We are a national vocational training authority, and we equip welding and machining workshops under a four-year framework tender. Each work cell needs one floor-mounted industrial robot arm with six axes, to load machines and move parts.

1. Supply 150 arms a year.
2. Payload is 16 kg, with its centre of gravity up to 150 mm out from the tool face and 100 mm off the tool's axis. Reach is 1.5 m, measured horizontally from the centre of the base.
3. The three axes that place the wrist turn at 130°/s or more, the next two at 200°/s and the tool's own axis at 300°/s. The whole arm swings through at least 300° on its base and returns to a point within ±0.2 mm.
4. With the tool straight ahead, the wrist and the 400 mm of arm behind it must enter and turn in a round opening of 250 mm. No cable may hang there.
5. Our tools fit ISO 9409-1-63-4-M6.
6. Our floor plates are 500 mm square, with M16 anchors on 400 mm fore and aft by 300 mm across. Our hoists lift 300 kg.
7. We supply the control cabinet, on 380 V three-phase at 4 kW. Its two cables end in rectangular heavy-duty connectors, size 10B, and plug in at the arm's foot.
8. With the power off, the arm holds its load in any pose. It still knows its position after a six-week closure.
9. If control fails, a mechanical stop must catch the swing on the base at full speed, reach and load.
10. The workshops are dry but full of grinding dust. Gears and bearings must be closed against it. Cells are fenced.
11. Our staff renew the grease without dismantling drives. Parts that wear must have published sizes, so that we can tender for them.
12. The maker should be an established machine builder that cuts, welds, turns, mills, grinds and paints, with suppliers of castings, forgings, mouldings, gears, heat treatment, electronics and cable sets.

# The design

**What 16 kg asks of each joint**

The payload weighs 157 N. Its centre lies 290 mm from the bend axis (140 mm to the tool face, then 150) and 100 mm aside, a lever of 307 mm. That is 48 N m on the bend axis, about 52 with the wrist's own weight, and 16 N m on the twist axis.

I estimate 50 kg beyond the elbow, motors included. With the payload, and the upper arm level, that puts 66 × 9.81 × 0.585 = 379 N m on the shoulder. The arm and its link add about 70.

**Keeping the elbow's motor off the elbow**

The obvious layout puts the third motor at the elbow. A 3 kW servo of 21 kg and a reducer of 9 kg would hang there and add 30 × 9.81 × 0.585 = 172 N m to the shoulder. The shoulder could carry it, but would lose half its margin and have more to accelerate.

Instead, two equal servos face each other across the turret. One turns the upper arm. The other turns a 270 mm crank, and a 585 mm link passes that motion to the elbow's tail. The links form a parallelogram, so the forearm keeps its attitude while the shoulder moves.

The price is range. Near dead centre the link loses its lever, so the angle between arm and crank stays within 35° to 145°. The lever is then never under 270 × sin 35° = 155 mm, and the peak of 1,960 N m puts 12.7 kN in the link.

**A wrist that enters a 250 mm opening**

A wrist motor is 166 mm long. On the bend axis, outside a forearm tip whose nearer face is 40 mm from the roll axis, it would end 206 mm out before any reducer, where the opening allows 125, and its cable would have to follow the roll. So all three wrist motors stand behind the elbow, and only shafts run along the forearm:

- Roll: a toothed belt turns a hollow reducer that carries the whole forearm.
- Bend: a second belt turns a hollow 28 mm shaft and a mitre pair in the tip.
- Twist: a 10 mm shaft runs inside that one, then through mitre gears and a small belt in the yoke.

The twist shaft turns at 3,000 rpm. Over about 820 mm, held at its ends only, it would whirl near 1,800 rpm. A bearing at mid-length quarters the square of the span and lifts that to 7,200.

Rolling the forearm also moves bend and twist, which the controller must correct.

**Torque and speed, axis by axis**

Shoulder and elbow each have a 19 N m servo on a 121:1 cycloidal reducer rated at 784 N m. The shoulder needs about 450 and the elbow about 250. At 148°/s the motor turns at 148 / 360 × 121 × 60 = 2,985 rpm, within its 3,000.

The waist carries no weight, only inertia, which I estimate at 101 kg m² at full reach. Its 690 N m reaches 148°/s in about 0.4 s.

Strain wave units serve the wrist: 118 N m for roll, 63 for bend and 25 for twist, at 221, 225 and 360°/s. Their crossed roller bearings carry the loads, helped at the yoke by a ball bearing in its near cheek.

**Cables through the middle of the waist**

A motor on the waist's axis would block the best way for cables. The 2 kW servo therefore stands beside it and drives a hollow 36.75:1 reducer through gears of 24 and 78 teeth. The gears come before the reducer, so their play is divided: 0.2 mm at the 78 mm pitch radius becomes 0.11 mm at the tool face.

Three trunks of 20, 14 and 12 mm make a 39 mm bundle in a steel tube of 43 mm bore, which keeps them out of the grease. Below, 1.1 m of trunk lies round the drum and winds and unwinds with the swing. Above, distributors split it among the motors. Slack bows take up the shoulder and elbow. On the motors, power, brake and encoder plugs differ in size.

**Catching a runaway swing**

At full speed and load I estimate 337 J in the arm and 77 J in the rotor. A motor that still drives at its peak adds 2,000 / 0.241 = 8.3 kN at the stop. A rubber buffer would return much of the energy. A mild steel cup, 20 mm across with a 2.2 mm wall, folds at about 31 kN and uses 414 / (31 − 8.3) = 18 of its 20 mm. A 1.8 mm wall would fold at 23 kN and need 28 mm. A steel dog on the turret strikes the cup. An iron block passes the force to the base through four fitted screws. At the first fold, 35 kN, the dog's neck sees about 640 MPa, so the dog is quenched and tempered to yield at 750. The worst screw then carries about 11 kN, or 220 MPa in its 8 mm shoulder. The cup is then replaced.

**Castings, and where steel is needed**

At 150 a year, dies for die casting would not pay, and a welded arm would need much fitting for its curved, hollow shapes. Sand castings suit, with 1.5° of draft and 3 mm of stock on machined faces. The base and stop block are ductile iron, for stiffness and for the blow. The castings that move are A356-T6, with walls mostly of 6 to 10 mm where they are hollow.

The upper arm is a box of 124 × 132 mm with 8 mm walls. Even the full shoulder peak gives only about 21 MPa beside its window.

Pivot caps, motor plates and the roll flange are turned from 6061. The bend and cross shafts, the crank's hub and the tool flange are C45, and the twist shaft is hardened bar. Pivot pins are ground 42CrMo4. The waist gears are case-hardened. Flat covers are laser cut.

**Pivots without play**

The elbow pin runs in two 32008 taper roller bearings, and each link pin in two 32006. Shims picked at assembly set their preload.

The upper arm's far leg rides on a 6824 bearing round the crank's hub. That is a third support on an axis which the two reducers already fix. I accept it to hold the fork square. The bearing has C3 play, its outer ring slides, and its seat is bored in line with the reducer's pilot.

**Building and servicing it**

1. The waist reducer goes into the base, and the turret with its gear case onto the reducer.
2. The crank goes between the upper arm's legs, its hub follows, and both are lowered between the cheeks. Reducers and motors enter from outside.
3. The wrist and forearm are built on a bench and joined to the elbow housing. That unit is hoisted into the fork, and the link is fitted.
4. The harness is threaded down, then the connector plate and stop block close the base.

The two motor belts come off to the rear with the forearm in place. They are set through covered windows.

**Check against the brief**

- Volume: sand casting and general machining suit 150 a year.
- Maker: met. Cutting, turning, milling, grinding and painting are its own trades; castings, gears, heat treatment and cable sets come from its suppliers.
- Payload: met on calculated static torque, 52 of 63 N m at the bend axis, the tightest joint. Its peak of 137 N m leaves 85 to accelerate the load's 16 × 0.307² = 1.5 kg m².
- Reach: met, even with the tool pointing straight down. The elbow stops at 145°, with the forearm 45.5° off the upper arm's line and its axis 165 mm above the elbow. At 775 mm, the forearm then puts the wrist centre at 180 + √((775 + 585 × cos 45.5°)² + (165 + 585 × sin 45.5°)²) = 1,500 mm. A forearm of 735 mm would fall 35 mm short. With the tool pointing outward, the tool face gets to 1,640 mm.
- Speeds: met, at 148, 221, 225 and 360°/s.
- Swing: met, 334°.
- Return to a point: to be tested.
- Opening: met. The straight wrist turns within about 210 mm, and no cable runs along the forearm.
- Tool face: met, with four M6 on a 63 mm circle, a 40 mm recess and a 6 mm pin hole.
- Floor: met for size. The foot is 440 × 454 mm, with M16 holes at 400 × 300 mm; the connector box reaches 112 mm past the plate at the rear, 22 mm above it. With the shoulder and elbow motors both at peak and the arm toward a corner, the worst anchor stands 0.24 m from the diagonal through its neighbours and is pulled with 2 × 1,960 / (2 × 0.24) = 8.2 kN. Even a class 4.6 bolt yields only at 157 × 0.24 = 38 kN, but the buyer must say what the anchors hold in the floor.
- Hoist: met by estimate, 230 kg; the first arm must be weighed.
- Supply: the connectors are met. The 4 kW is an estimate to be tested. At rated torque and full speed the three main axes would take (690 + 2 × 784) × 2.58 = 5.8 kW, so the controller must limit their combined power.
- Holding: met. The shoulder brake gives 25 × 121 = 3,025 N m against 450, and every motor has a brake: the elbow's gives the same against 250, roll 200 and bend 320 against about 52, and twist 200 against 16.
- Position memory: the board has places for two AA cells, which are not drawn. At the encoders' 0.3 mA, a usual 2.4 Ah cell gives 8,000 hours; to be tested.
- Overrun: not shown, and to be tested. The cup has under a tenth of its stroke to spare, on estimates; folding at 28 kN, it would need 414 / (28 − 8.3) = 21 mm. It must first be made longer, for which the swing has room.
- Dust: seals and caps close the gears and bearings; to be tested. The turret's slot, the upper arm's window and the elbow's near window have no covers, so dust reaches the cables. Their tapped holes are there; the covers must be added, the elbow's with sealed entries for the four motor leads that leave there.
- Grease: missed at the roll unit, which is greased for life. It needs an inlet and outlet through the elbow housing, to be settled with its maker. Waist, shoulder, elbow and link pivots and wrist gears have ports in and out. Each link pivot has a port in its cap and a plugged grease way between its bearings; with the cap's port alone, grease could be added but not flushed through.
- Spares: met for bearings, seals and belts, which have standard sizes. The reducers, with the bearings inside them, are replaced as whole units. For these and the gears it stays open: their types and mounting sizes must be published in the spares list.

Other weak spots remain. The shoulder and elbow have tapped seats for buffers, but none are fitted, and the shoulder has no seat for its forward end. An overrun there could break a casting and drop the load, so both axes must get buffers at both ends of their travel, sized for their energy at full speed and load and for the motor's push. Level to the rear, the upper arm clears the turret's stop by only 3 mm, so the shoulder must turn back less far to make room. Crank and link have no guard and rely on the fence. The forearm's bearing journal must lie within 0.03 mm of the bend reducer's pilot, which an ordinary second set-up does not hold, so both are cut in one clamping, with the machine's table turned half round between them, and each piece is measured.

**Sealed-in grease and bare buffer seats**

The model that follows has neither the roll unit's grease ports nor the buffers. Both hold up its release: the buffers for safety, the ports because the brief asks for them. So do the waist's longer cup and the dust covers, which it also lacks.

design.py (build123d, millimetres) builds the pieces and their assembly, and ends with product, the parts list, where each made piece names the folder of its shop programs. Its other words: bodies: what moves as one, the first standing still; joins: how the copies of a body hold; joints: a tree, each at 0 in the pose drawn; loops: pins that close a linkage; couples: gears, screws, belts and cables; cables: drawn only; order: each copy with the way it comes from, and how far; show: about six seconds of the product at work; stands: false if it is held, hung or bolted down; mounted: what a wall, door or bench holds; yearly: how many are made in a year; spec: the ratings, loads, sizes and flows of such a product; drives: what moves each axis; tools: tool points with their payload; tolerances: datums, sizes and fits that matter, by piece. Part 1 of 5:

FILE: design.py
"""Six-axis industrial robot arm with a parallel link: 16 kg payload, 1.5 m reach."""

import math
from collections import namedtuple
from functools import cache

from build123d import *


# ---------------------------------------------------------------- axes and pose
SHOULDER_X, SHOULDER_Z = -180, 650
ARM_LENGTH = 585  # upper arm and rear link, between pivots
CRANK_LENGTH = 270  # crank and elbow tail, between pivots
FOREARM_RISE, FOREARM_LENGTH = 165, 775  # elbow to roll axis, and along it to the wrist centre
FLANGE_DROP = 140  # wrist centre to tool face
BASE_TURN, ARM_ANGLE, CRANK_ANGLE, FOREARM_ANGLE = 3, 49.5, -8, 2.5
TAIL_ANGLE = CRANK_ANGLE - FOREARM_ANGLE

# ---------------------------------------------------------------- shop practice
STOCK = 3  # machining allowance on castings
DRAFT = 1.5  # degrees
LEAD = 0.5  # lead-in chamfer
SLIP = 0.04  # a made spigot is this much under its bore
WIDE_SLIP = 0.14  # one of 120 or more across, whose centring matters little, this much (e8)
PRESS = 0.09  # and a pressed one this much over
PIN_PRESS = 0.07  # the seat of a pivot pin this much, 0.04 at the least, of which a warm casting gives up 0.02
BONDED = 0.04  # a seat for retaining compound is this much over
PIN_TIGHT = {12: 0.02, 5: 0.01}  # the seats of diamond pins in gear case, flanges and cheek are reamed this much under
PIN_CLEAR = 1  # their heads stay this far off the floor of the hole in the reducer
WASHERS = {6: (6.4, 14, 1.5), 8: (8.4, 16, 1.6), 10: (10.5, 20, 2)}  # bore, outside, thickness: DIN 6796 pressed flat for M6, else ISO 7089
MARK_D, MARK_DEPTH = 3, 1.5  # drilled marks that meet across a joint where its encoder is set
Thread = namedtuple("Thread", "pitch clear head key sink")  # ISO 4762: clearance hole, head, key, counterbore
M = {3: Thread(0.5, 3.4, 5.5, 2.5, 6.5), 4: Thread(0.7, 4.5, 7, 3, 8), 5: Thread(0.8, 5.5, 8.5, 4, 9.5), 6: Thread(1, 6.6, 10, 5, 11),
     8: Thread(1.25, 9, 13, 6, 15), 10: Thread(1.5, 11, 16, 8, 18), 12: Thread(1.75, 13.5, 18, 10, 20), 16: Thread(2, 18, 24, 14, 30)}

# ---------------------------------------------------------------- base
FOOT_X, FOOT_Y, FOOT_H, FOOT_SEAT = 440, 454, 24, 22
JACK_PITCH = 390  # jacking holes at the corners, plugged by short screws
ANCHOR_X, ANCHOR_Y = 400, 300  # holes for M16 anchors
DRUM_R, DRUM_TOP, BASE_WALL, RIB_ANGLE = 226, 162, 8, 48
DECK_Z = 100  # seat of the waist reducer
BOX_END, BOX_HALF, BOX_LOW, BOX_TOP = 362, 118, 22, 140
BOX_MID = (BOX_LOW + BOX_TOP) / 2
PANEL_T, SOCKET_Y = 4, 55
BLOCK_HALF, BLOCK_H, BLOCK_FOOT, BLOCK_END = 55, 86, 8, 358
STOP_R, STOP_Z, POST_HALF, POST_TOP = 241, 173, 9, 183.5  # waist stop
CRUSH_D, CRUSH_WALL, CRUSH_FLOOR, CRUSH_L = 20, 2.2, 3, 34  # its two buffers
DOG_T, DOG_BACK, DOG_FOOT, DOG_HALF, DOG_SCREW_Y, DOG_NOSE = 20, 202, 14, 40, 27, ((229, 8), (253, 11))  # its dog; the nose's radius and half width at root and tip
FITTED_D, FITTED_L, FITTED_M, FITTED_B, FITTED_NECK, FITTED_NECKW, FITTED_RELIEF, FITTED_HEAD, FITTED_K = 8, 16, 6, 11, 4.58, 2.6, 2, 13, 5.5  # its screws, ISO 7379
FLOOR_D, FLOOR_Z, FLOOR_SCREW_R, SHEET_T = 428, 9, 206, 2  # floor under the loop of the trunks
ENTRY_X, ENTRY_Z, ENTRY_D, LOOP_HALF = 228, 62, 44, 140  # way of the trunks into the drum, and their loop there
TRUNKS = ((20, 0, -9.5), (14, -8, 7.7), (12, 8, 7.7))  # main power, wrist power, signal: diameter and place in the bundle
EARTH_Z, EARTH_PAD_D, STAR_WASHER = 42, 18, (6.4, 11, 0.7)  # bare pad of the protective earth, and its washer DIN 6798 A
GRIP_T, GRIP_PITCH = 16, 76  # cable grip at each end of the loop
OUTLET_ANGLE, OUTLET_R, OUTLET_Z, OUTLET_WALL = 110, 62, 66, 202  # grease outlet of the waist
BOARD_X, BOARD_SIZE, BOARD_HOLES, HOLDER_X, STANDOFF_H = 319, (60, 76, 1.6), (50, 66), 12, 8

# ---------------------------------------------------------------- turret and waist drive
RING_R, RING_LOW, RING_TOP, RING_FLAT, TURRET_WALL = 253, 186, 310, 205, 10
CHEEK_IN, CHEEK_OUT, CHEEK_BOSS_R = 100, 162, 117
# rows of the two cheeks: height, front, rear, half width, front radius, rear radius
TOWER = [(198, -160, 120, 175, 35, 14), (228, -192, 130, 193, 35, 14), (295, -228, 140, 200, 35, 14), (356, -244, 108, 200, 35, 14),
         (415, -261, 74, 200, 35, 14), (460, -269, 51, 199, 35, 14), (490, -261, 45, 186, 35, 14), (520, -250, 37, 164, 32, 14),
         (560, -248, 16, 153, 28, 14), (640, -246, -26, 150, 22, 14), (700, -238, -48, 149, 18, 14), (750, -218, -88, 147, 14, 13), (787, -198, -136, 143, 12, 12)]
SWELL = [(232, -186, 190), (280, -220, RING_FLAT - 0.3), (303, -231, RING_FLAT - 0.3), (RING_TOP + 3, -228, 198)]  # the flats run on to the front: height, front, half width
SLOT_X, SLOT_Z, SLOT_SIZE = 25, 275, (204, 42)
OVAL_X, OVAL_Z, OVAL_SIZE = -92, 468, (76, 44)
EYE_X, EYE_Y, EYE_Z = -46, 186, 522
REAR_STOP_Y, REAR_STOP = -72, [(-30, 591, 3), (-8, 548, 3), (20, 548, 3), (20, 591, 3)]  # of the upper arm: its inner face and outline
CARRIER_Z, POT_FLOOR, POT_TOP, POT_R = 150, 172, 200, 84  # gear case
TURRET_LOW, POT_PILOT, POT_FLANGE_R, POT_FLANGE_T, POT_SCREW_R = DRUM_TOP + 2, 304, 177, 12, 166
LID_T, LID_SCREW_R, WAIST_SINK = 15, 93, 11
MODULE, PINION_TEETH, WHEEL_TEETH, BACKLASH = 2, 24, 78, 0.1
PINION_ANGLE, WHEEL_Z, WHEEL_W = 102, 175, 21
TUBE_OD, TUBE_ID, TUBE_LOW, TUBE_SEAT_D = 50, 43, 72, 52

# ---------------------------------------------------------------- shoulder, upper arm, crank, link
CASE_SEAT, CARRIER_FACE, PLATE_T, PLATE_D, PLATE_SCREW_R = 128, 86, 18, 222, 103  # across the shoulder
PLATE_BORE, GREASE_Y, GREASE_ANGLE = 192, 152.5, 105  # a nipple fills each reducer from its motor's side
CARRIER_BORE, ARM_OUTLET_Y, CRANK_OUTLET_Y = 52, -78, 37  # the grease leaves through the carrier, by a plug in the arm or crank
LEG_IN, LEG_OUT, LEG_R, ARM_WALL = 54, 90, 113, 8
FORK_IN, FORK_OUT, FORK_R, FORK_ROOT, FORK_GREASE_Y = 55, 88, 56, 490, 68
# rows of the upper arm: along it, half width, rear, front
BEAM = [(30, 86, -70, 98), (110, 86, -52, 103), (150, 78, -36, 103), (190, 62, -29, 103), (445, 62, -29, 102), (465, 69, -31, 97), (530, 83, -47, 72), (580, 84, -53, 53)]
WINDOW_X, WINDOW_SIZE, WINDOW_Z = 294, (136, 70), -30
CLAMP_SEAT, CLAMP_SIZE, CLAMP_PITCH, TRUNK_DS = 78, (30, 53, 26), 29, [d for d, *_ in TRUNKS[1:]]  # DIN 3015-3 twin clamps of the wrist trunks
CRANK_NEAR, CRANK_FAR, CRANK_R, EYE_NEAR, EYE_FAR, EYE_R = -50, -22, 114, -50, 2, 45
HUB_D, HUB_SEAT, HUB_BEARING_Y, DRUM_END, DRUM_FLOOR = 120, 45, 62, 48, 22
LINK_Y, LINK_HALF, LINK_EYE_HALF, LINK_EYE_R, LINK_BOW = 22, 13, 18, 40, 74
LUG_HALF, LUG_SEAT, TAIL_R, BULGE_HALF = 50, 48, 52, 57
LINK_BORE, LUG_BORE = 32, 42  # the pivot pins are pressed into these
EYE_BEARINGS, EYE_SHOULDER_D = (-28, -23), 48  # backs of the two cups in a link pivot

# ---------------------------------------------------------------- elbow housing (x back from the elbow, z up)
BARREL_R, BARREL_FRONT, ROLL_SEAT = 84, -145, -134
CASE_FRONT, CASE_HALF, CASE_HIGH, CASE_WALL = -36, 167, 54, 7
MOTOR_Y, ROLL_MOTOR_X, BEND_MOTOR_X, TWIST_MOTOR_X = 112.5, 25, 57, 134
REAR_BEARING_X, BELT_TAKE_UP, SIDE_SCREW = 52, 1.5, 6  # a side motor shifts this much each way on its screws to set its belt
BELT_WINDOW_Y, BELT_WINDOW, BELT_COVER, BELT_COVER_HOLES = 125, (52, 68), (70, 94), (48, 83)  # in front of each side motor
PULLEY_WEB_X, PULLEY_BOSS_R = -14, 47  # the web that carries the roll pulley's bearing ends here
HOLDER_PILOT, HOLDER_D, HOLDER_T, HOLDER_L, HOLDER_CIRCLE, HOLDER_WAY = 72, 90, 6, 18, 80, 94  # holder of the rear bearing, and its way in from behind
COUPLING_PORT_X = 83  # the coupling's front screw is reached through a plug
PAD_HALF = 62  # round the side windows
PAD = [(68, 34, 8), (96, -12, 8), (184, -17, 8), (196, 56, 8), (112, 96, 8)]
PORT = [(90, 36, 10), (108, 3, 10), (174, -1, 10), (183, 49, 10), (118, 78, 10)]
PAD_HOLES = [(100, -4), (177, -9), (160, 66), (79, 35)]

# ---------------------------------------------------------------- forearm and wrist (x back from the wrist centre)
ROOT_X, COLLAR_X, COLLAR_R, COLLAR_SCREW_R, ROOT_BORE, FOREARM_WALL = 603, 575, 75, 68, 110, 6
TUBE = [(20, 36), (60, 38), (90, 41), (115, 44), (160, 45), (240, 46), (345, 47), (410, 50), (475, 54), (COLLAR_X, 62)]  # along it, radius
ROOT_RIBS, ROOT_RIB_R, ROOT_RIB_LINE = 4, 8, ((440, 42.5), (572, 60))  # round ribs that rise to the collar, and their centre line
TIP_R, TIP_NEAR, TIP_FAR, TIP_FLANGE_R, TIP_FLANGE_T = 45, 46, 40, 62, 10
TIP_BORE, END_CAP_X, CROSS_FACE, JOURNAL_END, JOURNAL_TIP, CHEEK_SINK = 50, -36, 26, 57, 62, 10
YOKE_IN, YOKE_OUT, YOKE_FAR, YOKE_FAR_OUT, YOKE_HALF, YOKE_LOW, COVER_T = 50, 81, 58, 86, 39, -99, 3
NOSE_SEAT, NOSE_D, NOSE_H, NOSE_BOSS_D = -104, 106, 24, 113
CROSS_DROP = 67.5  # wrist belt, between its pulleys
IDLER_X, IDLER_D, IDLER_THROW, IDLER_SEAT = 15.3, 19, 1.5, 18.5  # its eccentric idler, set at mid-throw
CROSS_D, BEND_SHAFT_D, BEND_SHAFT_BORE, BEND_JOURNAL, TWIST_SHAFT_D = 8, 28, 17, 25, 10
FRONT_BEARING_X, BEND_SHAFT_FRONT = 42, 20
BEND_SEAL_X, BEND_TRACK_D, CROSS_SEAL_Y = 61.5, 27.9, 40  # backs of the lip seals of the gear rooms; the ground track lies within h11
TOOL_D, TOOL_CIRCLE, TOOL_RECESS, TOOL_PIN = 80, 63, 40, 6  # ISO 9409-1-63-4-M6

Servo = namedtuple("Servo", "frame flange notch stator body cap cap_w pilot circle screw shaft reach key sockets")  # sockets: behind the flange, out from the axis, thread
# Each circuit has a coupling of its own, so that no plug goes on a wrong socket: power M30 or M24, encoder M22, brake M20.
SHOULDER_SERVO = Servo(180, 22, 32, 92, 164, 44, 74, 114.3, 200, 12, 35, 65, 10, ((55, 122, 30), (126, 92, 20), (186, 60, 22)))
WAIST_SERVO = Servo(130, 12, 22, 75, 122, 45, 64, 110, 145, 8, 22, 40, 8, ((85, 72, 30), (144, 50, 22)))
ROLL_SERVO = Servo(100, 10, 18, 68, 80, 36, 72, 95, 115, 8, 19, 40, 6, ((48, 76, 24), (98, 50, 22)))
WRIST_SERVO = Servo(100, 10, 18, 84, 126, 40, 74, 95, 115, 8, 19, 40, 6, ((60, 56, 24), (143, 46, 22)))
Reducer = namedtuple("Reducer", "ratio pilot back flange_d flange_t body_d body_end circle screws screw out_d out_face out_circle out_screws out_screw")
WAIST_RV = Reducer(36.75, 199, 22, 250, 20, 199, 40, 233, 12, 10, 170, CARRIER_Z - DECK_Z, 132, 9, 10)
SHOULDER_RV = Reducer(121, 160, 28, 190, 18, 160, 24, 175, 12, 8, 130, CASE_SEAT - CARRIER_FACE, 92, 9, 10)
ROLL_WAVE = Reducer(80, 115, 32.5, 147, 11, 115, 20, 132, 12, 5, 97, 25, 72, 12, 5)
BEND_WAVE = Reducer(80, 74, 9, 120, 12, 96, 17, 108, 9, 5, 76, 24, 52, 8, 5)
TWIST_WAVE = Reducer(50, 62, 15.5, 100, 9, 78, 12, 93, 12, 4, 68, 16.5, 53, 8, 4)
WAIST_INPUT_D, WAIST_INPUT_CIRCLE, ROLL_INPUT_D, ROLL_INPUT_CIRCLE, ROLL_INPUT_END = 76, 65, 54, 45, 39.5
# bearings and seals: bore, outside, width
B6824, B6812, B6807, B6005, B6800, B6700, B698, BF608 = (120, 150, 16), (60, 78, 10), (35, 47, 7), (25, 47, 12), (10, 19, 5), (10, 15, 4), (8, 19, 6), (8, 22, 7)
B32006, B32008 = (30, 55, 17), (40, 68, 19)
SEAL_50, SEAL_LINK, SEAL_ELBOW = (50, 72, 8), (40, 55, 7), (50, 68, 8)
SEAL_28, SEAL_10, SEAL_8 = (28, 40, 7), (10, 19, 7), (8, 22, 7)
BEARING_LIP = 1.5  # flange of an F608
# The two shoulder reducers fix the axis. The 6824 between arm and crank slides in an H7 seat that is bored in line with the near reducer's pilot.
# Of 0.1 of offset at worst, its C3 play and its seat take up 0.04, and the give of cheeks and legs the rest, with under 2 kN.
BEARING_FLOAT = 2  # room beside its outer ring
SHIMS = SHIM_55, SHIM_37, SHIM_30, SHIM_25, SHIM_8 = (55, 68, 0.5), (37, 47, 0.5), (30, 42, 1), (25, 35, 0.5), (8, 14, 0.5)  # DIN 988, picked at assembly
WAVE_WASHER = (39.2, 46.6, 0.6, 2.2)  # the last size is its working height, 3.9 when free
CLIP_25, CLIP_35 = (25, 23.9, 1.2, 1.3, 32), (35, 33, 1.5, 1.6, 43)  # DIN 471: shaft, groove, thickness, groove width, outside
Cap = namedtuple("Cap", "bore spigot room cap_d dome_d screw_r plug_r plug_angle")
LINK_CAP, ELBOW_CAP = Cap(B32006[1], 4, 7, 86, 64, 36, 19, 30), Cap(B32008[1], 5.5, 3, 106, 80, 45, 27, 55)
CAP_T, CAP_H, CAP_SINK = 9, 18, 0.5  # the screws' heads stand proud, on spot faces
Mitre = namedtuple("Mitre", "module teeth face back hub bore key pin")  # back: from the apex to the hub's end
PIN_3, PIN_4 = (3, 16), (4, 24)  # ISO 8752 spring pins through hub and shaft
BEND_MITRE_A, BEND_MITRE_B = Mitre(1.5, 30, 8, FRONT_BEARING_X - CLIP_25[2] - SHIM_25[2], 38, BEND_JOURNAL, 6, None), Mitre(1.5, 30, 8, 30.5, 26, 12, 0, PIN_4)
TWIST_MITRE_A, TWIST_MITRE_B = (Mitre(1.25, 20, 6, back, 18, CROSS_D, 0, PIN_3) for back in (BEND_SHAFT_FRONT - SHIM_8[2], CROSS_FACE - BEARING_LIP - SHIM_8[2]))
Belt = namedtuple("Belt", "pitch teeth width pld groove depth tip back hub hub_l rim")  # HTD, with its two equal pulleys
BELT_5M, BELT_3M = Belt(5, 40, 15, 0.57, 3.2, 2.2, 0.45, 1.1, 36, 11, 1.5), Belt(3, 30, 9, 0.38, 1.9, 1.3, 0.3, 0.8, 20, 7.5, 1.2)
PULLEY_GAP = 5  # from a wrist motor's flange to its pulley's hub

# ================================================================ modelling helpers
X, Y, Z, O = Vector(1, 0, 0), Vector(0, 1, 0), Vector(0, 0, 1), Vector(0, 0, 0)
CUT = Mode.SUBTRACT
SLOPE = math.tan(math.radians(DRAFT))


def polar(r, angle):
    return r * math.cos(math.radians(angle)), r * math.sin(math.radians(angle))


def at(spot, way=Z, turn=0):
    """A place whose z points along way; its x is the product's x, or y if way lies along x."""
    return Plane(origin=spot, x_dir=Y if abs(way.X) > 0.99 else X - way * way.X, z_dir=way).location * Rot(0, 0, turn)


def ring(centre, way, diameter, count, start=0, step=None):
    """Spots on a bolt circle."""
    return [(at(centre, way) * Pos(*polar(diameter / 2, start + k * (step or 360 / count)))).position for k in range(count)]


def moved(spots, by):
    return [Vector(s) + by for s in spots]


def corners(points, chamfers=False):
    """For each corner (u, v) or (u, v, size): where it starts, its arc's middle if it is round, and where it ends."""
    for k, point in enumerate(points):
        p, size = Vector(*point[:2]), point[2] if len(point) > 2 else 0
        a, b = ((Vector(*points[(k + step) % len(points)][:2]) - p).normalized() for step in (-1, 1))
        half = math.radians(a.get_angle(b)) / 2
        if chamfers and size <= 1:
            yield p + a * size, None, p + b * size
        else:
            run = size / math.tan(half)
            yield p + a * run, p + (a + b).normalized() * (size / math.sin(half) - size) if size else None, p + b * run


def closed(turns):
    edges = []
    for (start, middle, end), (following, *_) in zip(turns, turns[1:] + turns[:1]):
        if middle is not None:
            edges.append(Edge.make_three_point_arc(start, middle, end))
        elif (end - start).length > 1e-6:
            edges.append(Edge.make_line(start, end))
        if (following - end).length > 1e-6:
            edges.append(Edge.make_line(end, following))
    return Face(Wire(edges))


def outline(*points):
    """A face through corners (u, v) or (u, v, radius)."""
    return closed(list(corners(points)))


def oblong(w, h, r, u=0, v=0):
    return outline((u - w / 2, v - h / 2, r), (u + w / 2, v - h / 2, r), (u + w / 2, v + h / 2, r), (u - w / 2, v + h / 2, r))


def wrap_turns(*circles):
    """Start, middle and end of the arc on each circle."""
    ways = []
    for (u0, v0, r0), (u1, v1, r1) in zip(circles, circles[1:] + circles[:1]):
        ways.append(math.degrees(math.atan2(v1 - v0, u1 - u0) - math.acos((r0 - r1) / math.hypot(u1 - u0, v1 - v0))))
    turns = []
    for k, (u, v, r) in enumerate(circles):
        sweep = (ways[k] - ways[k - 1]) % 360 if r > 0 else -((ways[k - 1] - ways[k]) % 360)
        turns.append(tuple(Vector(u, v) + Vector(*polar(r, ways[k - 1] + sweep * part)) for part in (0, 0.5, 1)))
    return turns


def wrap(*circles):
    """A face drawn anticlockwise round circles (u, v, radius); a negative radius is a hollow."""
    return closed(wrap_turns(*circles))


def disc(r, u=0, v=0):
    return Face(Wire.make_circle(r, Plane(origin=(u, v, 0))))


def section(points):
    """Half the section of a turned piece, (radius, z): a third number up to 1 is a chamfer, a larger one a radius."""
    return Plane.XZ * closed(list(corners(points, chamfers=True)))


def spun(points, place=Location()):
    return place * Solid.revolve(section(points), 360, Axis.Z)


def prism(face, plane, start, end, edge=0, draft=0):
    """The face, drawn on that plane, from start to end along its normal: drafted toward the end, and rounded there."""
    way = 1 if end > start else -1
    base = Pos(0, 0, start) * face
    base = base if base.normal_at().Z * way > 0 else -base
    solid = Solid.extrude_taper(base, Z * (end - start), draft) if draft else Solid.extrude(base, Z * (end - start))
    if edge:
        solid = solid.fillet(edge, solid.faces().sort_by(Axis.Z)[-1 if way > 0 else 0].edges())
    return plane.location * solid


SIDE = Plane.XZ  # outlines seen from the side: (x, z)


def slab(face, y0, y1, edge=0, draft=DRAFT):
    """A side outline from y0 to y1."""
    return prism(face, SIDE, -y0, -y1, edge, draft)


def both(face, half, edge=0, draft=DRAFT):
    """A side outline, drafted both ways from the parting at y = 0."""
    return slab(face, 0, half, edge, draft).fuse(slab(face, 0, -half, edge, draft))


def boss(spot, way, d, height, edge=0, foot=0):
    """A round boss with draft, standing on spot."""
    return spun([(0, -foot), (d / 2 + (height + foot) * 0.04, -foot), (d / 2, height, edge), (0, height)], at(spot, way))


def blend(place, r, size):
    """The fillet of a casting round a boss of radius r that stands on that place."""
    return spun([(r - 2, -1), (r + size + 0.5, -1), (r + size + 0.5, -0.2), (r - 0.2, -0.2, size), (r - 0.2, size + 0.5), (r - 2, size + 0.5)], place)


def block(x0, x1, y0, y1, z0, z1):
    return Solid.make_box(x1 - x0, y1 - y0, z1 - z0, Plane(origin=(x0, y0, z0)))


def smooth(rows, count):
    """Rows at even steps, on curves that pass through the given ones and never overshoot them."""
    rates = [[(v - u) / (b[0] - a[0]) for u, v in zip(a, b)] for a, b in zip(rows, rows[1:])]
    slopes = [rates[0], *([2 * p * q / (p + q) if p * q > 0 else 0 for p, q in zip(a, b)] for a, b in zip(rates, rates[1:])), rates[-1]]
    for i in range(count):
        s = rows[0][0] + (rows[-1][0] - rows[0][0]) * i / (count - 1)
        k = max(j for j in range(len(rows) - 1) if rows[j][0] <= s)
        h = rows[k + 1][0] - rows[k][0]
        t = (s - rows[k][0]) / h
        yield [(1 + 2 * t) * (1 - t) ** 2 * a + t * (1 - t) ** 2 * h * p + t * t * (3 - 2 * t) * b + t * t * (t - 1) * h * q for a, b, p, q in zip(rows[k], rows[k + 1], slopes[k], slopes[k + 1])]


def crowned(low, high, half, r_low, r_high):
    """A rounded section (u from low to high, v to each side) whose ends rise to the parting at v = 0, for draft."""
    rise = half * SLOPE
    return outline((low - rise, 0), (low, -half, r_low), (high, -half, r_high), (high + rise, 0), (high, half, r_high), (low, half, r_low))


# Machined features. way points out of the metal, toward the tool.
Facing = namedtuple("Facing", "name way spot size stock")  # an open face, size (along, across)
Pocket = namedtuple("Pocket", "name way spots size height cored fit mouth", defaults=(0, False, 0))  # spots on its floor; size: a diameter or (w, h, r); mouth: height of its lead-in
Holes = namedtuple("Holes", "name way spots d depth kind above", defaults=("drill", 0))  # spots on the surface; kind: drill, tap or ream; above: cast metal over the spots
Spigot = namedtuple("Spigot", "name way spot d height clear")  # a round journal left standing on spot, in a cleared circle
BackFace = namedtuple("BackFace", "name way spot inner outer width")  # a ring that a disc cutter takes out under spot: the far side of a collar, or a groove
Grooves = namedtuple("Grooves", "name way spot belt height")  # the teeth of a timing pulley, standing on spot
POINT = math.tan(math.radians(20))  # a 140 degree drill


def hole_section(holes):
    r, depth = holes.d / 2, holes.depth
    if holes.kind == "drill":
        return [(0, holes.above), (r, holes.above), (r, -depth), (0, -depth - r * POINT)]
    core, further = (round(holes.d - M[holes.d].pitch + 0.001, 1) / 2, 2 * M[holes.d].pitch) if holes.kind == "tap" else (r - 0.1, 1)
    return [(0, holes.above), (r, holes.above), (r, -depth), (core, -depth), (core, -depth - further), (0, -depth - further - core * POINT)]


def pitch_radius(belt):
    return belt.pitch * belt.teeth / math.tau


def groove_circles(belt):
    """An HTD groove on the x axis: the round of one tooth tip, the root, and the round of the next tip."""
    outer, root = pitch_radius(belt) - belt.pld, belt.groove / 2
    aside = math.degrees(math.asin((root + belt.tip + 0.03) / (outer - belt.tip)))
    return [(*polar(outer - belt.tip, -aside), belt.tip), (outer - belt.depth + root, 0, -root), (*polar(outer - belt.tip, aside), belt.tip)]


def toothed(belt):
    return wrap(*((*tuple(Vector(u, v).rotate(Axis.Z, 360 * k / belt.teeth))[:2], r) for k in range(belt.teeth) for u, v, r in groove_circles(belt)))


def cutters(f):
    """The metal that a feature takes away."""
    if isinstance(f, Facing):
        return [at(f.spot, f.way) * prism(oblong(*f.size, 0), Plane.XY, 0, f.stock + 1)]
    if isinstance(f, Spigot):
        return [spun([(f.d / 2, 0), (f.clear / 2, 0), (f.clear / 2, f.height), (f.d / 2 - LEAD, f.height), (f.d / 2, f.height - LEAD)], at(f.spot, f.way))]
    if isinstance(f, BackFace):
        return [spun([(f.inner / 2, 0), (f.inner / 2, -f.width), (f.outer / 2 + 5, -f.width), (f.outer / 2 + 5, 0)], at(f.spot, f.way))]
    if isinstance(f, Grooves):
        return [at(f.spot, f.way) * prism(disc(pitch_radius(f.belt) + 1) - toothed(f.belt), Plane.XY, 0, f.height)]
    if isinstance(f, Holes):
        tool = spun(hole_section(f))
    elif isinstance(f.size, tuple):
        tool = prism(oblong(*f.size), Plane.XY, 0, f.height)
    elif f.mouth:
        tool = spun([(0, 0), (f.size / 2, 0), (f.size / 2, f.mouth - LEAD), (f.size / 2 + LEAD, f.mouth), (0, f.mouth)])
    else:
        tool = Solid.make_cylinder(f.size / 2, f.height)
    return [at(spot, f.way) * tool for spot in f.spots]


def machine(features):
    """Cuts faces, pockets and holes into the piece that is being built."""
    if features:
        add([tool for f in features for tool in cutters(f)], mode=CUT)


def seat(name, way, spot, d, depth, cored=0):
    """An H7 bore with a lead-in, from the face at spot."""
    return Pocket(name, way, [Vector(spot) - way * depth], d, depth, cored, True, depth)


def sunk(name, way, spots, d, depth, through, above=0):
    """Clearance holes for cap screws, counterbored from the surface at spots."""
    return [Pocket(name + ", counterbores", way, moved(spots, way * -depth), M[d].sink, depth + above), Holes(name, way, moved(spots, way * -depth), M[d].clear, through - depth + 1)]


def zero_mark(way, spot):
    return Holes("zero mark, not shown", way, [spot], MARK_D, MARK_DEPTH, above=1)


# ================================================================ frames of the links, and what several pieces share
SHOULDER = Vector(SHOULDER_X, 0, SHOULDER_Z)
BASE = Rot(0, 0, BASE_TURN)
TURRET = Location()
ARM = Pos(SHOULDER) * Rot(0, -ARM_ANGLE, 0)
CRANK = Pos(SHOULDER) * Rot(0, -CRANK_ANGLE, 0)
LINK = Pos((CRANK * Pos(CRANK_LENGTH, LINK_Y, 0)).position) * Rot(0, -ARM_ANGLE, 0)
ELBOW = Pos((ARM * Pos(ARM_LENGTH, 0, 0)).position) * Rot(0, -FOREARM_ANGLE, 0)
WRIST = ELBOW * Pos(-FOREARM_LENGTH, 0, FOREARM_RISE)
TAIL_X, TAIL_Z = polar(CRANK_LENGTH, TAIL_ANGLE)
TAIL, CRANK_PIN, ELBOW_PIN = Vector(TAIL_X, 0, TAIL_Z), X * CRANK_LENGTH, X * ARM_LENGTH
ROLL_AXIS = Z * FOREARM_RISE
PINION = Vector(*polar(MODULE * (PINION_TEETH + WHEEL_TEETH) / 2, PINION_ANGLE), 0)
LID_TOP = POT_TOP + LID_T
SIDES = (-Y, Y)  # near, far
CRANK_CAP_AT, TAIL_CAP_AT = at(CRANK_PIN + Y * EYE_NEAR, -Y, 190), at(TAIL + Y * EYE_NEAR, -Y, 300)
ELBOW_CAPS_AT = [at(ELBOW_PIN + side * FORK_OUT, side, -side.Y * 185) for side in SIDES]


def cap_holes(cap, z):
    return ring(Z * z, Z, 2 * cap.screw_r, 3)


def cap_seat(cap, place, clear, depth):
    """The seat of a pivot cap, the bearing bore under it and its screw holes."""
    face, way, cored = place.position, Plane(place).z_dir, cap.bore - 2 * STOCK if cap is ELBOW_CAP else EYE_SHOULDER_D - 2 * STOCK
    return [Pocket("cap seat", way, [face], clear, STOCK + 1, cored), seat("bearing bore", way, face, cap.bore, depth, cored),
            Holes("cap screws", way, [(place * Pos(spot)).position for spot in cap_holes(cap, 0)], 5, 15, "tap")]


def eye_features(centre, place, clear):
    """An eye that holds the two bearings of a link pivot, back to back."""
    cored, (near, far) = EYE_SHOULDER_D - 2 * STOCK, EYE_BEARINGS
    return [*cap_seat(LINK_CAP, place, clear, near - EYE_NEAR), Pocket("bearing shoulder", -Y, [centre + Y * (far + 1)], EYE_SHOULDER_D, far - near + 1, cored),
            Pocket("seal face", Y, [centre + Y * EYE_FAR], clear, STOCK + 1, cored), seat("bearing bore", Y, centre + Y * EYE_FAR, LINK_CAP.bore, EYE_FAR - far, cored)]


def motor_holes(servo, face, way):
    return ring(face, way, servo.circle, 4, 45)


def output_dowel(g, face, way):
    """The dowel that clocks a reducer's output stands midway between two of its screws."""
    return ring(face, way, g.out_circle, 1, 90 if g is TWIST_WAVE else 180 / g.out_screws)


def grip_holes(spot, way):
    return ring(spot, way, GRIP_PITCH, 2)


# ================================================================ base
ANCHORS, JACK_HOLES = ([Vector(i * x / 2, j * y / 2, z) for i in (-1, 1) for j in (-1, 1)] for x, y, z in ((ANCHOR_X, ANCHOR_Y, FOOT_SEAT), (JACK_PITCH, JACK_PITCH, FOOT_H)))
WAIST_CASE_HOLES = ring(Z * DECK_Z, Z, WAIST_RV.circle, WAIST_RV.screws, 15)
PANEL_HOLES = [Vector(BOX_END, y, BOX_MID + z) for y in (-107, 0, 107) for z in (-49, 49)]
BLOCK_HOLES = [Vector(x, y, BOX_TOP) for x in (260, 312) for y in (-86, 86)]
FLOOR_HOLES, ENTRY = ring(Z * FLOOR_Z, Z, 2 * FLOOR_SCREW_R, 4, 60), Vector(ENTRY_X, 0, ENTRY_Z)
OUTLET_WAY = X.rotate(Axis.Z, OUTLET_ANGLE)
OUTLET = OUTLET_WAY * (DRUM_R - 1.5) + Z * OUTLET_Z
BOARD_POSTS = [Vector(BOARD_X + i * BOARD_HOLES[0] / 2, j * BOARD_HOLES[1] / 2, BOX_TOP) for i in (-1, 1) for j in (-1, 1)]
LEAD_HOLE, EARTH_PAD = Vector(BOARD_X, 0, BOX_TOP), Vector(BOARD_X, 0, EARTH_Z)  # the pad is cut, and its screw driven, through the hole of the battery's lead
BASE_FEATURES = [
    Facing("foot", -Z, O, (FOOT_X + 20, FOOT_Y + 20), STOCK),
    Pocket("drain notch", -Z, [(41, -FOOT_Y / 2, 10)], (38, 60, 9.5), 10),
    Holes("anchor holes", -Z, moved(ANCHORS, Z * -FOOT_SEAT), M[16].clear, FOOT_H + 1),
    Holes("floor dowels, not shown", -Z, [(-160, y, 0) for y in (-205, 205)], 12, 14, "ream"),
    Pocket("floor seats, not shown", -Z, FLOOR_HOLES, 22, 3),
    Holes("floor screws, not shown", -Z, FLOOR_HOLES, 5, 13, "tap"),
    Pocket("drum rim", Z, [Z * DRUM_TOP], 2 * DRUM_R + 6, STOCK + 1, 2 * (DRUM_R - BASE_WALL - 4)),
    Pocket("reducer seat", Z, [Z * DECK_Z], WAIST_RV.flange_d + 24, STOCK + 1, WAIST_RV.pilot - 2 * STOCK),
    seat("reducer pilot", Z, Z * DECK_Z, WAIST_RV.pilot, WAIST_RV.back + 2, WAIST_RV.pilot - 2 * STOCK),
    Holes("reducer screws", Z, WAIST_CASE_HOLES, WAIST_RV.screw, 26, "tap"),
    Pocket("screw seats", Z, ANCHORS, M[16].sink, 3),
    Pocket("stop block seat", Z, [(302, 0, BOX_TOP)], (144, 2 * BOX_HALF + 20, 10), STOCK + 1),
    Holes("stop block screws", Z, BLOCK_HOLES, FITTED_M, 22, "tap"),
    Holes("their shoulders", Z, BLOCK_HOLES, FITTED_D, 9.7, "ream"),
    Holes("deck drains, not shown", Z, ring(Z * (DECK_Z - 4), Z, 400, 3, 60), 12, 10, above=1),
    Holes("board posts", Z, BOARD_POSTS, 3, 12, "tap"),
    Pocket("battery lead", Z, [LEAD_HOLE - Z * 12], EARTH_PAD_D + 2, 12),
    Pocket("earth pad, left bare, not shown", Z, [EARTH_PAD], EARTH_PAD_D, STOCK),
    Holes("earth screw, not shown", Z, [EARTH_PAD], 6, 11, "tap")]
BASE_JIG = [Holes("jacking holes", Z, JACK_HOLES, 16, FOOT_H + 4, "tap"), Holes("panel screws", X, PANEL_HOLES, 5, 14, "tap"),
            Holes("cable grip, not shown", X, grip_holes(ENTRY, X), 5, 12, "tap", 1), Holes("grease outlet, not shown", OUTLET_WAY, [OUTLET], 8, DRUM_R - OUTLET_WALL + 1, "tap", 1),
            zero_mark(Y, (0, DRUM_R - 3, DRUM_TOP - 6))]


@cache
def base_casting():
    inner, cored, top = DRUM_R - BASE_WALL - 1, WAIST_RV.pilot / 2 - STOCK, DRUM_TOP + STOCK
    with BuildPart() as base:
        revolve(section([(0, -STOCK), (DRUM_R, -STOCK), (DRUM_R - top * 0.019, top), (0, top)]), Axis.Z)
        box = oblong(BOX_END + STOCK + 2 - 150, 2 * BOX_HALF + 3, 4, (BOX_END + STOCK + 2 + 150) / 2)
        add(prism(box, Plane.XY, BOX_LOW, BOX_TOP - 1, 5, 1))  # connector box
        fillet([edge for edge in base.edges(Select.NEW) if edge.center().Z > BOX_LOW + 1], 4)
        add(prism(oblong(FOOT_X, FOOT_Y + 1, 16), Plane.XY, -STOCK, FOOT_H, 3, DRAFT))
        add(blend(Pos(0, 0, FOOT_H), DRUM_R - 0.6, 6) & prism(oblong(FOOT_X - 8, FOOT_Y - 7, 14), Plane.XY, 0, 2 * FOOT_H))
        add(prism(oblong(122, 204, 10, 299), Plane.XY, BOX_TOP - 4, BOX_TOP + STOCK, 0, 10))  # pad of the stop block
        rib = prism(oblong(52, 19, 6, DRUM_R - 2), Plane.XY, 10, 125, 0, 1.2) & both(outline((DRUM_R - 12, 10), (DRUM_R + 30, 10), (DRUM_R + 30, 81), (DRUM_R - 12, 124)), 12, 0, 0)
        rib = rib.fillet(3, [edge for edge in rib.faces().sort_by(Axis.Z)[-1].edges() if edge.center().X > DRUM_R - 10])
        add([Rot(0, 0, end + way * RIB_ANGLE) * rib for end in (0, 180) for way in (-1, 1)])
        # the rooms above and below the deck
        revolve(section([(0, -10), (inner + 1, -10), (inner, DECK_Z - 12, 6), (142, DECK_Z - 12, 6), (134, DECK_Z - WAIST_RV.back, 3), (cored, DECK_Z - WAIST_RV.back),
                         (cored, DECK_Z + STOCK), (130, DECK_Z + STOCK), (138, DECK_Z - 4, 6), (inner - 1, DECK_Z - 4, 6), (inner - 2, top + 5), (0, top + 5)]), Axis.Z, mode=CUT)
        web = both(outline((132, DECK_Z - 8), (132, DECK_Z - 20), (inner + 3, 44), (inner + 3, DECK_Z - 8)), 4, 0, 0)
        add([Rot(0, 0, 30 + 60 * k) * web for k in range(6)])
        room = prism(oblong(2 * (BOX_HALF - BASE_WALL), BOX_TOP - BOX_LOW - 2 * BASE_WALL - 2, 6, 0, BOX_MID - 1), Plane.YZ, 190, BOX_END - 21)
        add(room.cut(Solid.make_cylinder(DRUM_R, top)), mode=CUT)
        add(prism(oblong(202, 80, 8, 0, BOX_MID), Plane.YZ, BOX_END - 25, BOX_END + 10), mode=CUT)
        add(block(BOX_END, BOX_END + 10, -150, 150, 0, DRUM_TOP), mode=CUT)  # the core forms the panel's seat square
        add(prism(oblong(GRIP_PITCH + 20, 64, 8, 0, ENTRY_Z - 3), Plane.YZ, ENTRY_X - 16, ENTRY_X))  # pad of the cable grip, and the way of the trunks
        add(prism(disc(ENTRY_D / 2, 0, ENTRY_Z), Plane.YZ, 200, 240), mode=CUT)
        add([boss(spot - Z * 6, -Z, 20, 23, 3) for spot in BLOCK_HOLES])
        add([Rot(0, 0, 60 + 90 * k) * prism(oblong(22, 14, 6, FLOOR_SCREW_R + 4), Plane.XY, FLOOR_Z - 2, FLOOR_Z + 18, 2) for k in range(len(FLOOR_HOLES))])
        add(boss(OUTLET - OUTLET_WAY * 4, -OUTLET_WAY, 20, DRUM_R - 5.5 - OUTLET_WALL, 1.5))
        add(boss(EARTH_PAD - Z * 14, Z, EARTH_PAD_D - 2, 16, 1.5))
    return base.part


def make_base():
    with BuildPart() as base:
        add(base_casting())
        machine(BASE_FEATURES + BASE_JIG)
    return base.part


# ---------------------------------------------------------------- stop block: it also covers the battery board
# The controller brakes the waist inside its range. An overrun at full speed, reach and load brings 337 J, and 77 J more in the rotor, and the motor may still push with 8.3 kN. The dog then folds a steel cup up at about 31 kN
# (35 kN at the first fold) over 18 of the 20 mm that it has; the shoulders of four fitted screws carry that from the iron post into the base. The cup is then renewed.
BUFFER_SEATS = [(Vector(STOP_R, 0, STOP_Z) + side * POST_HALF, (side + Z * SLOPE).normalized()) for side in SIDES]
BLOCK_FEATURES = [
    Facing("underside", -Z, Vector(295, 0, BOX_TOP), (150, 216), STOCK),
    Pocket("pry notches", -Z, [(286, y, BOX_TOP + 3) for y in (-100, 100)], (22, 14, 4), 3),
    Holes("screws", -Z, BLOCK_HOLES, FITTED_D, BLOCK_FOOT + 1, "ream"),
    Pocket("screw seats", Z, moved(BLOCK_HOLES, Z * (BLOCK_FOOT - 1)), 16, 2)]
BLOCK_JIG = [Holes("buffer screws, not shown", way, [spot], 5, 6.4, "tap", 1) for spot, way in BUFFER_SEATS]


def block_body(inset, low):
    front, lean, high = 249 + 0.6 * inset, 15, BOX_TOP + BLOCK_H - inset
    with BuildPart() as body:
        loft([Pos(0, 0, z) * outline((x0, -half, 5), (x1, -half, 10), (x1, half, 10), (x0, half, 5)) for z, x0, x1, half in
              ((low, front + inset, BLOCK_END - inset, BLOCK_HALF + 2 - inset), (high, front + lean + inset, BLOCK_END - 4 - inset, BLOCK_HALF - 1 - inset))], ruled=True)
        fillet(body.faces().sort_by(Axis.Z)[-1].edges(), 4)
    return body.part


@cache
def stop_block_casting():
    low = BOX_TOP - STOCK
    with BuildPart() as casting:
        add(block_body(0, low))
        add(prism(oblong(92, 200, 6, 287), Plane.XY, low, BOX_TOP + BLOCK_FOOT, 2, 3))  # feet
        gusset = outline((-96, BOX_TOP), (96, BOX_TOP), (96, BOX_TOP + 14, 4), (48, BOX_TOP + 66), (-48, BOX_TOP + 66), (-96, BOX_TOP + 14, 4))
        gusset = prism(gusset, Plane.YZ, 276, 296) & prism(oblong(15, 220, 0, 286), Plane.XY, BOX_TOP, BOX_TOP + 70, 0, 2)
        add(gusset.fillet(3, [edge for edge in gusset.edges() if abs(edge.center().X - 286) > 3 and BOX_TOP + 1 < edge.center().Z < BOX_TOP + 65]))
        add(prism(oblong(34, 2 * (POST_HALF + (STOP_Z - low) * SLOPE), 4.5, STOP_R + 4.5), Plane.XY, low, POST_TOP, 2, DRAFT))  # post of the buffers
        add(block_body(7, low - 1), mode=CUT)
    return casting.part


def make_stop_block():
    with BuildPart() as stop:
        add(stop_block_casting())
        machine(BLOCK_FEATURES + BLOCK_JIG)
    return stop.part


CRUSH_BORE_R = CRUSH_D / 2 - CRUSH_WALL
CRUSH_BUFFER = [(0, 0), (CRUSH_D / 2, 0, 0.3), (CRUSH_D / 2, CRUSH_L, LEAD), (CRUSH_BORE_R, CRUSH_L), (CRUSH_BORE_R, CRUSH_FLOOR), (0, CRUSH_FLOOR)]
CRUSH_JIG = [Holes("screw", -Z, [O], M[5].clear, CRUSH_FLOOR + 1)]
DOG_HOLES = [Vector(-DOG_BACK - DOG_FOOT, side.Y * DOG_SCREW_Y, DOG_T / 2) for side in SIDES]
DOG_JIG = [Holes("screws", -X, DOG_HOLES, M[8].clear, DOG_FOOT + 1)]


def make_buffer():
    return turned(CRUSH_BUFFER, CRUSH_JIG)


def dog_blank():
    """Its foot lies in a pocket of the turret, whose flanks take the blow. The nose widens outward, so that it meets a buffer nearly square."""
    (root, neck), (tip, half), face = *DOG_NOSE, DOG_BACK + DOG_FOOT
    flank = [(-DOG_BACK, DOG_HALF, 6), (-face, DOG_HALF, 1), (-face, 2 * neck, 4), (-root, neck, 8), (-tip, half, 1)]
    with BuildPart() as dog:
        extrude(outline(*flank, *((x, -y, r) for x, y, r in flank[::-1])), DOG_T, Z)
    return dog.part


def make_stop_dog():
    with BuildPart() as dog:
        add(dog_blank())
        machine(DOG_JIG)
    return dog.part


# ================================================================ gear case of the waist drive: it carries the turret on the reducer
WAIST_CARRIER_HOLES = ring(Z * POT_FLOOR, Z, WAIST_RV.out_circle, WAIST_RV.out_screws)
POT_HOLES = ring(Z * TURRET_LOW, Z, 2 * POT_SCREW_R, 12, 15)
POT_DOWEL = Vector(POT_SCREW_R, 0, TURRET_LOW)
LID_HOLES = ring(Z * POT_TOP, Z, 2 * LID_SCREW_R, 6, 180, 45)
LID_DOWELS = ring(Z * POT_TOP, Z, 2 * LID_SCREW_R, 2, 22.5)
POWER_BOX, SIGNAL_BOX = Vector(-116, -126, POT_TOP), Vector(184, 86, POT_TOP)  # harness distributors
POWER_BOX_HOLES = [POWER_BOX + Vector(x, 66, 0) for x in (-6, 16)]
SIGNAL_BOX_HOLES = [SIGNAL_BOX + Vector(x, -42, 0) for x in (8, 28)]
POT_HUB, POT_UNDER = CARRIER_Z - 4, TURRET_LOW - POT_FLANGE_T
GEAR_CASE_FEATURES = [
    Facing("hub face", -Z, Z * POT_HUB, (220, 220), STOCK),
    Pocket("way of the input", -Z, [Z * (POT_FLOOR + 1)], 84, POT_FLOOR + 1 - POT_HUB),
    seat("carrier pilot", -Z, Z * POT_HUB, WAIST_RV.out_d, CARRIER_Z - POT_HUB, 84),
    Pocket("screw seats", -Z, moved(POT_HOLES, Z * -POT_FLANGE_T), WASHERS[8][1] + 2, 2),
    Holes("turret screws", -Z, moved(POT_HOLES, Z * -POT_FLANGE_T), M[8].clear, POT_FLANGE_T + STOCK + 1),
    Holes("carrier dowel", -Z, output_dowel(WAIST_RV, Z * CARRIER_Z, Z), 12 - PIN_TIGHT[12], 16, "ream"),
    Facing("rim", Z, Vector(-16, 22, POT_TOP), (250, 260), STOCK),
    Spigot("turret pilot", Z, Z * TURRET_LOW, POT_PILOT - WIDE_SLIP, 6, 2 * POT_FLANGE_R + 4),
    Holes("turret dowel", Z, [POT_DOWEL], 6, POT_FLANGE_T + 2, "ream"),
    Pocket("washer seats", Z, moved(WAIST_CARRIER_HOLES, Z * -WAIST_SINK), WASHERS[10][1] + 2, WAIST_SINK + 1),
    Holes("carrier screws", Z, moved(WAIST_CARRIER_HOLES, Z * -WAIST_SINK), M[WAIST_RV.out_screw].clear, POT_FLOOR - WAIST_SINK - CARRIER_Z + 1),
    Holes("cover screws", Z, LID_HOLES, 6, 14, "tap"),
    Holes("cover dowels", Z, LID_DOWELS, 6, 10, "ream"),
    Holes("distributor screws", Z, POWER_BOX_HOLES, 5, 13, "tap")]

@cache
def waist_gear_case_casting():
    r, rim, face = POT_PILOT / 2, POT_TOP + STOCK, TURRET_LOW + STOCK
    middle = (POWER_BOX_HOLES[0] + POWER_BOX_HOLES[1]) / 2
    with BuildPart() as case:
        revolve(section([(0, POT_HUB - STOCK), (98, POT_HUB - STOCK), (116, POT_UNDER - 1, 10), (POT_FLANGE_R, POT_UNDER - 1), (POT_FLANGE_R - 0.5, face), (r + STOCK, face), (r + STOCK - 0.2, TURRET_LOW + 6),
                         (r - 8, TURRET_LOW + 6), (r - 12, TURRET_LOW - 2, 4), (0, TURRET_LOW - 2)]), Axis.Z)
        add(prism(wrap((0, 0, POT_R + 19), (PINION.X, PINION.Y, 44)), Plane.XY, TURRET_LOW - 4, rim, 0, DRAFT))
        add(prism(oblong(66, 20, 9, middle.X + 12, middle.Y), Plane.XY, TURRET_LOW - 4, rim, 0, DRAFT))
        add([spun([(0, POT_FLOOR), (radius, POT_FLOOR, 3), (radius + 1, rim + 1), (0, rim + 1)], Pos(centre)) for radius, centre in ((POT_R, O), (31, PINION))], mode=CUT)
    return case.part


def make_waist_gear_case():
    with BuildPart() as case:
        add(waist_gear_case_casting())
        machine(GEAR_CASE_FEATURES)
    return case.part


# ================================================================ turret
EYES = [Vector(EYE_X, side.Y * EYE_Y, EYE_Z) for side in SIDES]
CHEEK_PADS, PAD_Y = [(x, z) for x in (-112, 32) for z in (341, 427)], 204
ZERO_MARKS, ZERO_PIN = [(-50, 629), (-150, 777)], 6.6  # a pin through the far cheek enters the level crank, or the upright arm
SLOT_HOLES = [(SLOT_X + x, SLOT_Z + z) for x, high in ((-110, 24), (4, 21), (110, 24)) for z in (-high, high)]


def shoulder_case_holes(side):
    return ring(SHOULDER + side * CASE_SEAT, side, SHOULDER_RV.circle, SHOULDER_RV.screws, 15)


def plate_holes(side):
    return ring(SHOULDER + side * CHEEK_OUT, side, 2 * PLATE_SCREW_R, 4)


TURRET_FEATURES = [
    Pocket("gear case seat", -Z, [Z * TURRET_LOW], 2 * POT_FLANGE_R + 16, STOCK + 1, POT_PILOT - 2 * STOCK),
    seat("gear case pilot", -Z, Z * TURRET_LOW, POT_PILOT, 24, POT_PILOT - 2 * STOCK),
    Holes("gear case dowel", -Z, [POT_DOWEL], 6, 11, "ream"),
    Pocket("seat of the stop dog, not shown", -Z, [(-DOG_BACK - 16, 0, TURRET_LOW + DOG_T)], (32, 2 * DOG_HALF + 0.6, 5.5), DOG_T + 1),
    *(f for side in SIDES for f in (
        Pocket("motor plate seat", side, [SHOULDER + side * CHEEK_OUT], 2 * CHEEK_BOSS_R + 6, STOCK + 1, PLATE_BORE - 2 * STOCK),
        Pocket("reducer seat", side, [SHOULDER + side * CASE_SEAT], PLATE_BORE - 2 * STOCK - 1, STOCK + 1, SHOULDER_RV.pilot - 2 * STOCK),
        seat("plate bore", side, SHOULDER + side * CHEEK_OUT, PLATE_BORE, CHEEK_OUT - CASE_SEAT, PLATE_BORE - 2 * STOCK),
        seat("reducer pilot", side, SHOULDER + side * CASE_SEAT, SHOULDER_RV.pilot, CASE_SEAT - CHEEK_IN + 4, SHOULDER_RV.pilot - 2 * STOCK),
        Holes("reducer screws", side, shoulder_case_holes(side), SHOULDER_RV.screw, 20, "tap"),
        Holes("plate screws", side, plate_holes(side), 6, 16, "tap")))]
TURRET_CLAMP = Vector(-236, 112, 400)
GREASE_WAY = X.rotate(Axis.Y, -GREASE_ANGLE)
GREASE_PORTS = [SHOULDER + side * GREASE_Y + GREASE_WAY * (CHEEK_BOSS_R + 0.4) for side in SIDES]
DRAINS = [Vector(*polar(200, angle), TURRET_LOW) for angle in (-30, 30, 160, 200)]
TURRET_JIG = [Holes("drains, not shown", -Z, DRAINS, 7, TURRET_WALL + 1),
              *(Holes("accessory pads", side, [(x, side.Y * PAD_Y, z) for x, z in CHEEK_PADS], 8, 20, "tap", 1) for side in SIDES),
              Holes("slot cover screws", -Y, [(x, -RING_FLAT, z) for x, z in SLOT_HOLES], 4, 15, "tap", 1),
              Holes("lifting eyes", Z, EYES, 12, 25, "tap", 1),
              Holes("distributor screws, not shown", Z, SIGNAL_BOX_HOLES, 5, 13, "tap", 1),
              *(Holes("zero marks", side, [(x, side.Y * 150, z) for x, z in ZERO_MARKS], ZERO_PIN, 150 - CHEEK_IN + 2, above=2) for side in SIDES)]
TURRET_TAPS = [Holes("gear case screws", -Z, POT_HOLES, 8, 25, "tap"), Holes("clamp screw, not shown", X, [TURRET_CLAMP], 8, 16, "tap", 1),
               Holes("grease nipples", GREASE_WAY, GREASE_PORTS, 6, 10, "tap", 2), Holes("grease ways", GREASE_WAY, GREASE_PORTS, 4, CHEEK_BOSS_R - PLATE_BORE / 2 + 2),
               Holes("stop dog screws, not shown", -X, moved(DOG_HOLES, X * DOG_FOOT + Z * TURRET_LOW), 8, 24, "tap"), zero_mark(Y, (0, DRUM_R, TURRET_LOW + 6))]


def tower(inset, top):
    """Both cheeks as one body, or the room inside them."""
    rows = [row for row in smooth(TOWER, 21) if row[0] <= top]
    return Solid.make_loft([(Pos(0, 0, z + inset * 0.1) * crowned(front + inset * 1.1, rear - inset * 1.15, half - inset * (1.15 if 470 < z < 540 else 1), r0 - inset * 0.6, r1 - inset * 0.6)).outer_wire()
                            for z, front, rear, half, r0, r1 in rows])


@cache
def turret_casting():
    wall, low, floor, opening = TURRET_WALL, TURRET_LOW - STOCK, TURRET_LOW + TURRET_WALL, POT_PILOT / 2 - STOCK
    with BuildPart() as turret:
        revolve(section([(0, RING_LOW + 6), (RING_R - 0.5, RING_LOW + 6), (RING_R - 0.5, RING_TOP, 4), (0, RING_TOP)]), Axis.Z)
        flat = [(RING_FLAT, 0, 0), (300, 0, 0), (300, 400, 0), (190, 400, 0), (190, RING_TOP + 0.1, 0), (RING_FLAT, RING_TOP + 0.1, 5)]
        add([prism(outline(*((side.Y * y, z, r) for y, z, r in flat)), Plane.YZ, -300, 300) for side in SIDES], mode=CUT)
        revolve(section([(0, low), (POT_FLANGE_R + 5, low), (POT_FLANGE_R + 7, TURRET_LOW), (DRUM_R, TURRET_LOW), (DRUM_R, RING_LOW), (RING_R, RING_LOW, 3), (RING_R, 228, 30), (196, 244), (0, 244)]), Axis.Z)
        add(tower(0, 800))
        add(Solid.make_loft([(Pos(0, 0, z) * crowned(front, -100, half, 35, 5)).outer_wire() for z, front, half in SWELL], ruled=True))
        heel = outline((105, RING_TOP - 5), (166, RING_TOP - 5), (166, RING_TOP - 0.2), (140, RING_TOP - 0.2, 40), (108, 350), (105, 350))
        add([slab(heel, side.Y * 144, side.Y * 184, 0, 0) for side in SIDES])  # each cheek blends into the ring at the rear
        for side in SIDES:  # shelf of the lifting eye
            shelf = Solid.make_loft([(Pos(0, 0, z) * outline(*((x, side.Y * y, r) for x, y, r in ((-78, 150, 0), (-72, out, 18), (-18, out, 24),
                                        (30, 150, 0))))).outer_wire() for z, out in ((440, 197), (EYE_Z, EYE_Y + 17))], ruled=True)
            add(shelf.fillet(2, shelf.faces().sort_by(Axis.Z)[-1].edges()))
        # hollow
        room = spun([(0, RING_LOW + wall), (RING_R - wall, RING_LOW + wall, 4), (RING_R - wall, RING_TOP - wall, 4), (0, RING_TOP - wall)])
        add(room & block(-300, 300, wall + 2 - RING_FLAT, RING_FLAT - wall - 2, 0, 400), mode=CUT)
        revolve(section([(0, low - 1), (opening, low - 1), (opening, RING_LOW), (POT_FLANGE_R, RING_LOW, 4), (POT_FLANGE_R + 8, floor, 6), (DRUM_R - wall, floor, 4),
                         (DRUM_R - wall, RING_LOW + wall, 4), (RING_R - wall, RING_LOW + wall, 4), (RING_R - wall, 220, 16), (190, 234), (0, 234)]), Axis.Z, mode=CUT)  # the floor is cored all round
        add(tower(wall, 680), mode=CUT)
        gap = outline((-143, RING_TOP + 0.5), (143, RING_TOP + 0.5), (115, 480, 200), (CHEEK_IN, 560, 100), (CHEEK_IN, 800), (-CHEEK_IN, 800), (-CHEEK_IN, 560, 100), (-115, 480, 200))
        add(prism(gap, Plane.YZ, -150, 200), mode=CUT)
        add(prism(oblong(2 * CHEEK_IN, 520, 30, 0, 585), Plane.YZ, -320, -140), mode=CUT)  # arm and crank dip in here
        add(Solid.make_cylinder(166, 30, Plane(origin=(0, 0, RING_TOP - 20))), mode=CUT)
        add(prism(outline((150, -128, 8), (196, -140, 8), (248, -50, 110), (248, 50, 110), (196, 140, 8), (150, 128, 8), (186, 40, 90), (186, -40, 90)),
                  Plane.XY, RING_TOP - 20, RING_TOP + 5) & Solid.make_cylinder(RING_R - wall - 4, 400), mode=CUT)
        for side in SIDES:
            s = side.Y
            add(spun([(0, CHEEK_IN - 1), (CHEEK_BOSS_R + 1.5, CHEEK_IN - 1, 4), (CHEEK_BOSS_R, CHEEK_OUT + STOCK), (0, CHEEK_OUT + STOCK)], at(SHOULDER, side)))
            add(boss((EYE_X, s * (EYE_Y - 8), EYE_Z - 2), -Z, 34, 34, 6))
            add(slab(outline((-44, 436), (55, 436), (50, 446), (-44, 446)), s * 194, s * 128, 0, 0))  # ribs
            add(slab(oblong(10, 140, 0, 14, 370), s * 194, s * 170, 0, 0))
            add([spun([(0, -5), (25, -5), (25, -1), (21.7, -1, 5), (19, 4, 2), (0, 4)], at((x, s * (PAD_Y - 4), z), side)) for x, z in CHEEK_PADS])
            add(slab(oblong(*OVAL_SIZE, 21, OVAL_X, OVAL_Z), s * 160, s * 215, 0, 0), mode=CUT)
            cored, bore = SHOULDER_RV.pilot / 2 - STOCK, PLATE_BORE / 2 - STOCK
            add(spun([(0, 90), (cored, 90), (cored, CASE_SEAT + STOCK), (bore, CASE_SEAT + STOCK), (bore, 170), (0, 170)], at(SHOULDER, side)), mode=CUT)
        add(slab(oblong(*SLOT_SIZE, 10, SLOT_X, SLOT_Z), -180, -215, 0, 0), mode=CUT)
        add([slab(disc(7, x, z), 11 - RING_FLAT, -RING_FLAT, 0, 0) for x, z in SLOT_HOLES[2:4]])
        add(slab(outline(*REAR_STOP), -128, REAR_STOP_Y, 3, 0))
        add(boss(TURRET_CLAMP - X * 18, X, 20, 18, 1.5))
        web = both(outline((POT_FLANGE_R - 6, floor - 2), (DRUM_R - 6, floor - 2), (DRUM_R - 6, RING_LOW + wall - 1), (POT_FLANGE_R - 6, RING_LOW - 1)), 4, 0, 0)
        add([Rot(0, 0, 60 * k) * web for k in range(6)])
        add(prism(oblong(47, 2 * DOG_HALF + 20, 5, -194.5), Plane.XY, TURRET_LOW + 4, RING_LOW + 7, 3))  # round the cored seat of the stop dog
        add(prism(oblong(40, 2 * (DOG_HALF - STOCK), 4, -DOG_BACK - STOCK - 20), Plane.XY, low - 1, TURRET_LOW + DOG_T - STOCK), mode=CUT)
        add(prism(oblong(42, 20, 8, (SIGNAL_BOX_HOLES[0].X + SIGNAL_BOX_HOLES[1].X) / 2 - 1, SIGNAL_BOX_HOLES[0].Y), Plane.XY, floor - 2, POT_TOP))  # seat of a distributor
    return turret.part


def make_turret():
    with BuildPart() as turret:
        add(turret_casting())
        machine(TURRET_FEATURES + TURRET_JIG + TURRET_TAPS)
    return turret.part


# ================================================================ upper arm (x along it from the shoulder, z to its front)
ARM_STOPS = [(192, 0, -48), (412, 0, -54), (140, -72, -56)]  # tapped seats for buffers, which are not fitted


def carrier_holes(side, y):
    return ring(side * y, side, SHOULDER_RV.out_circle, SHOULDER_RV.out_screws)
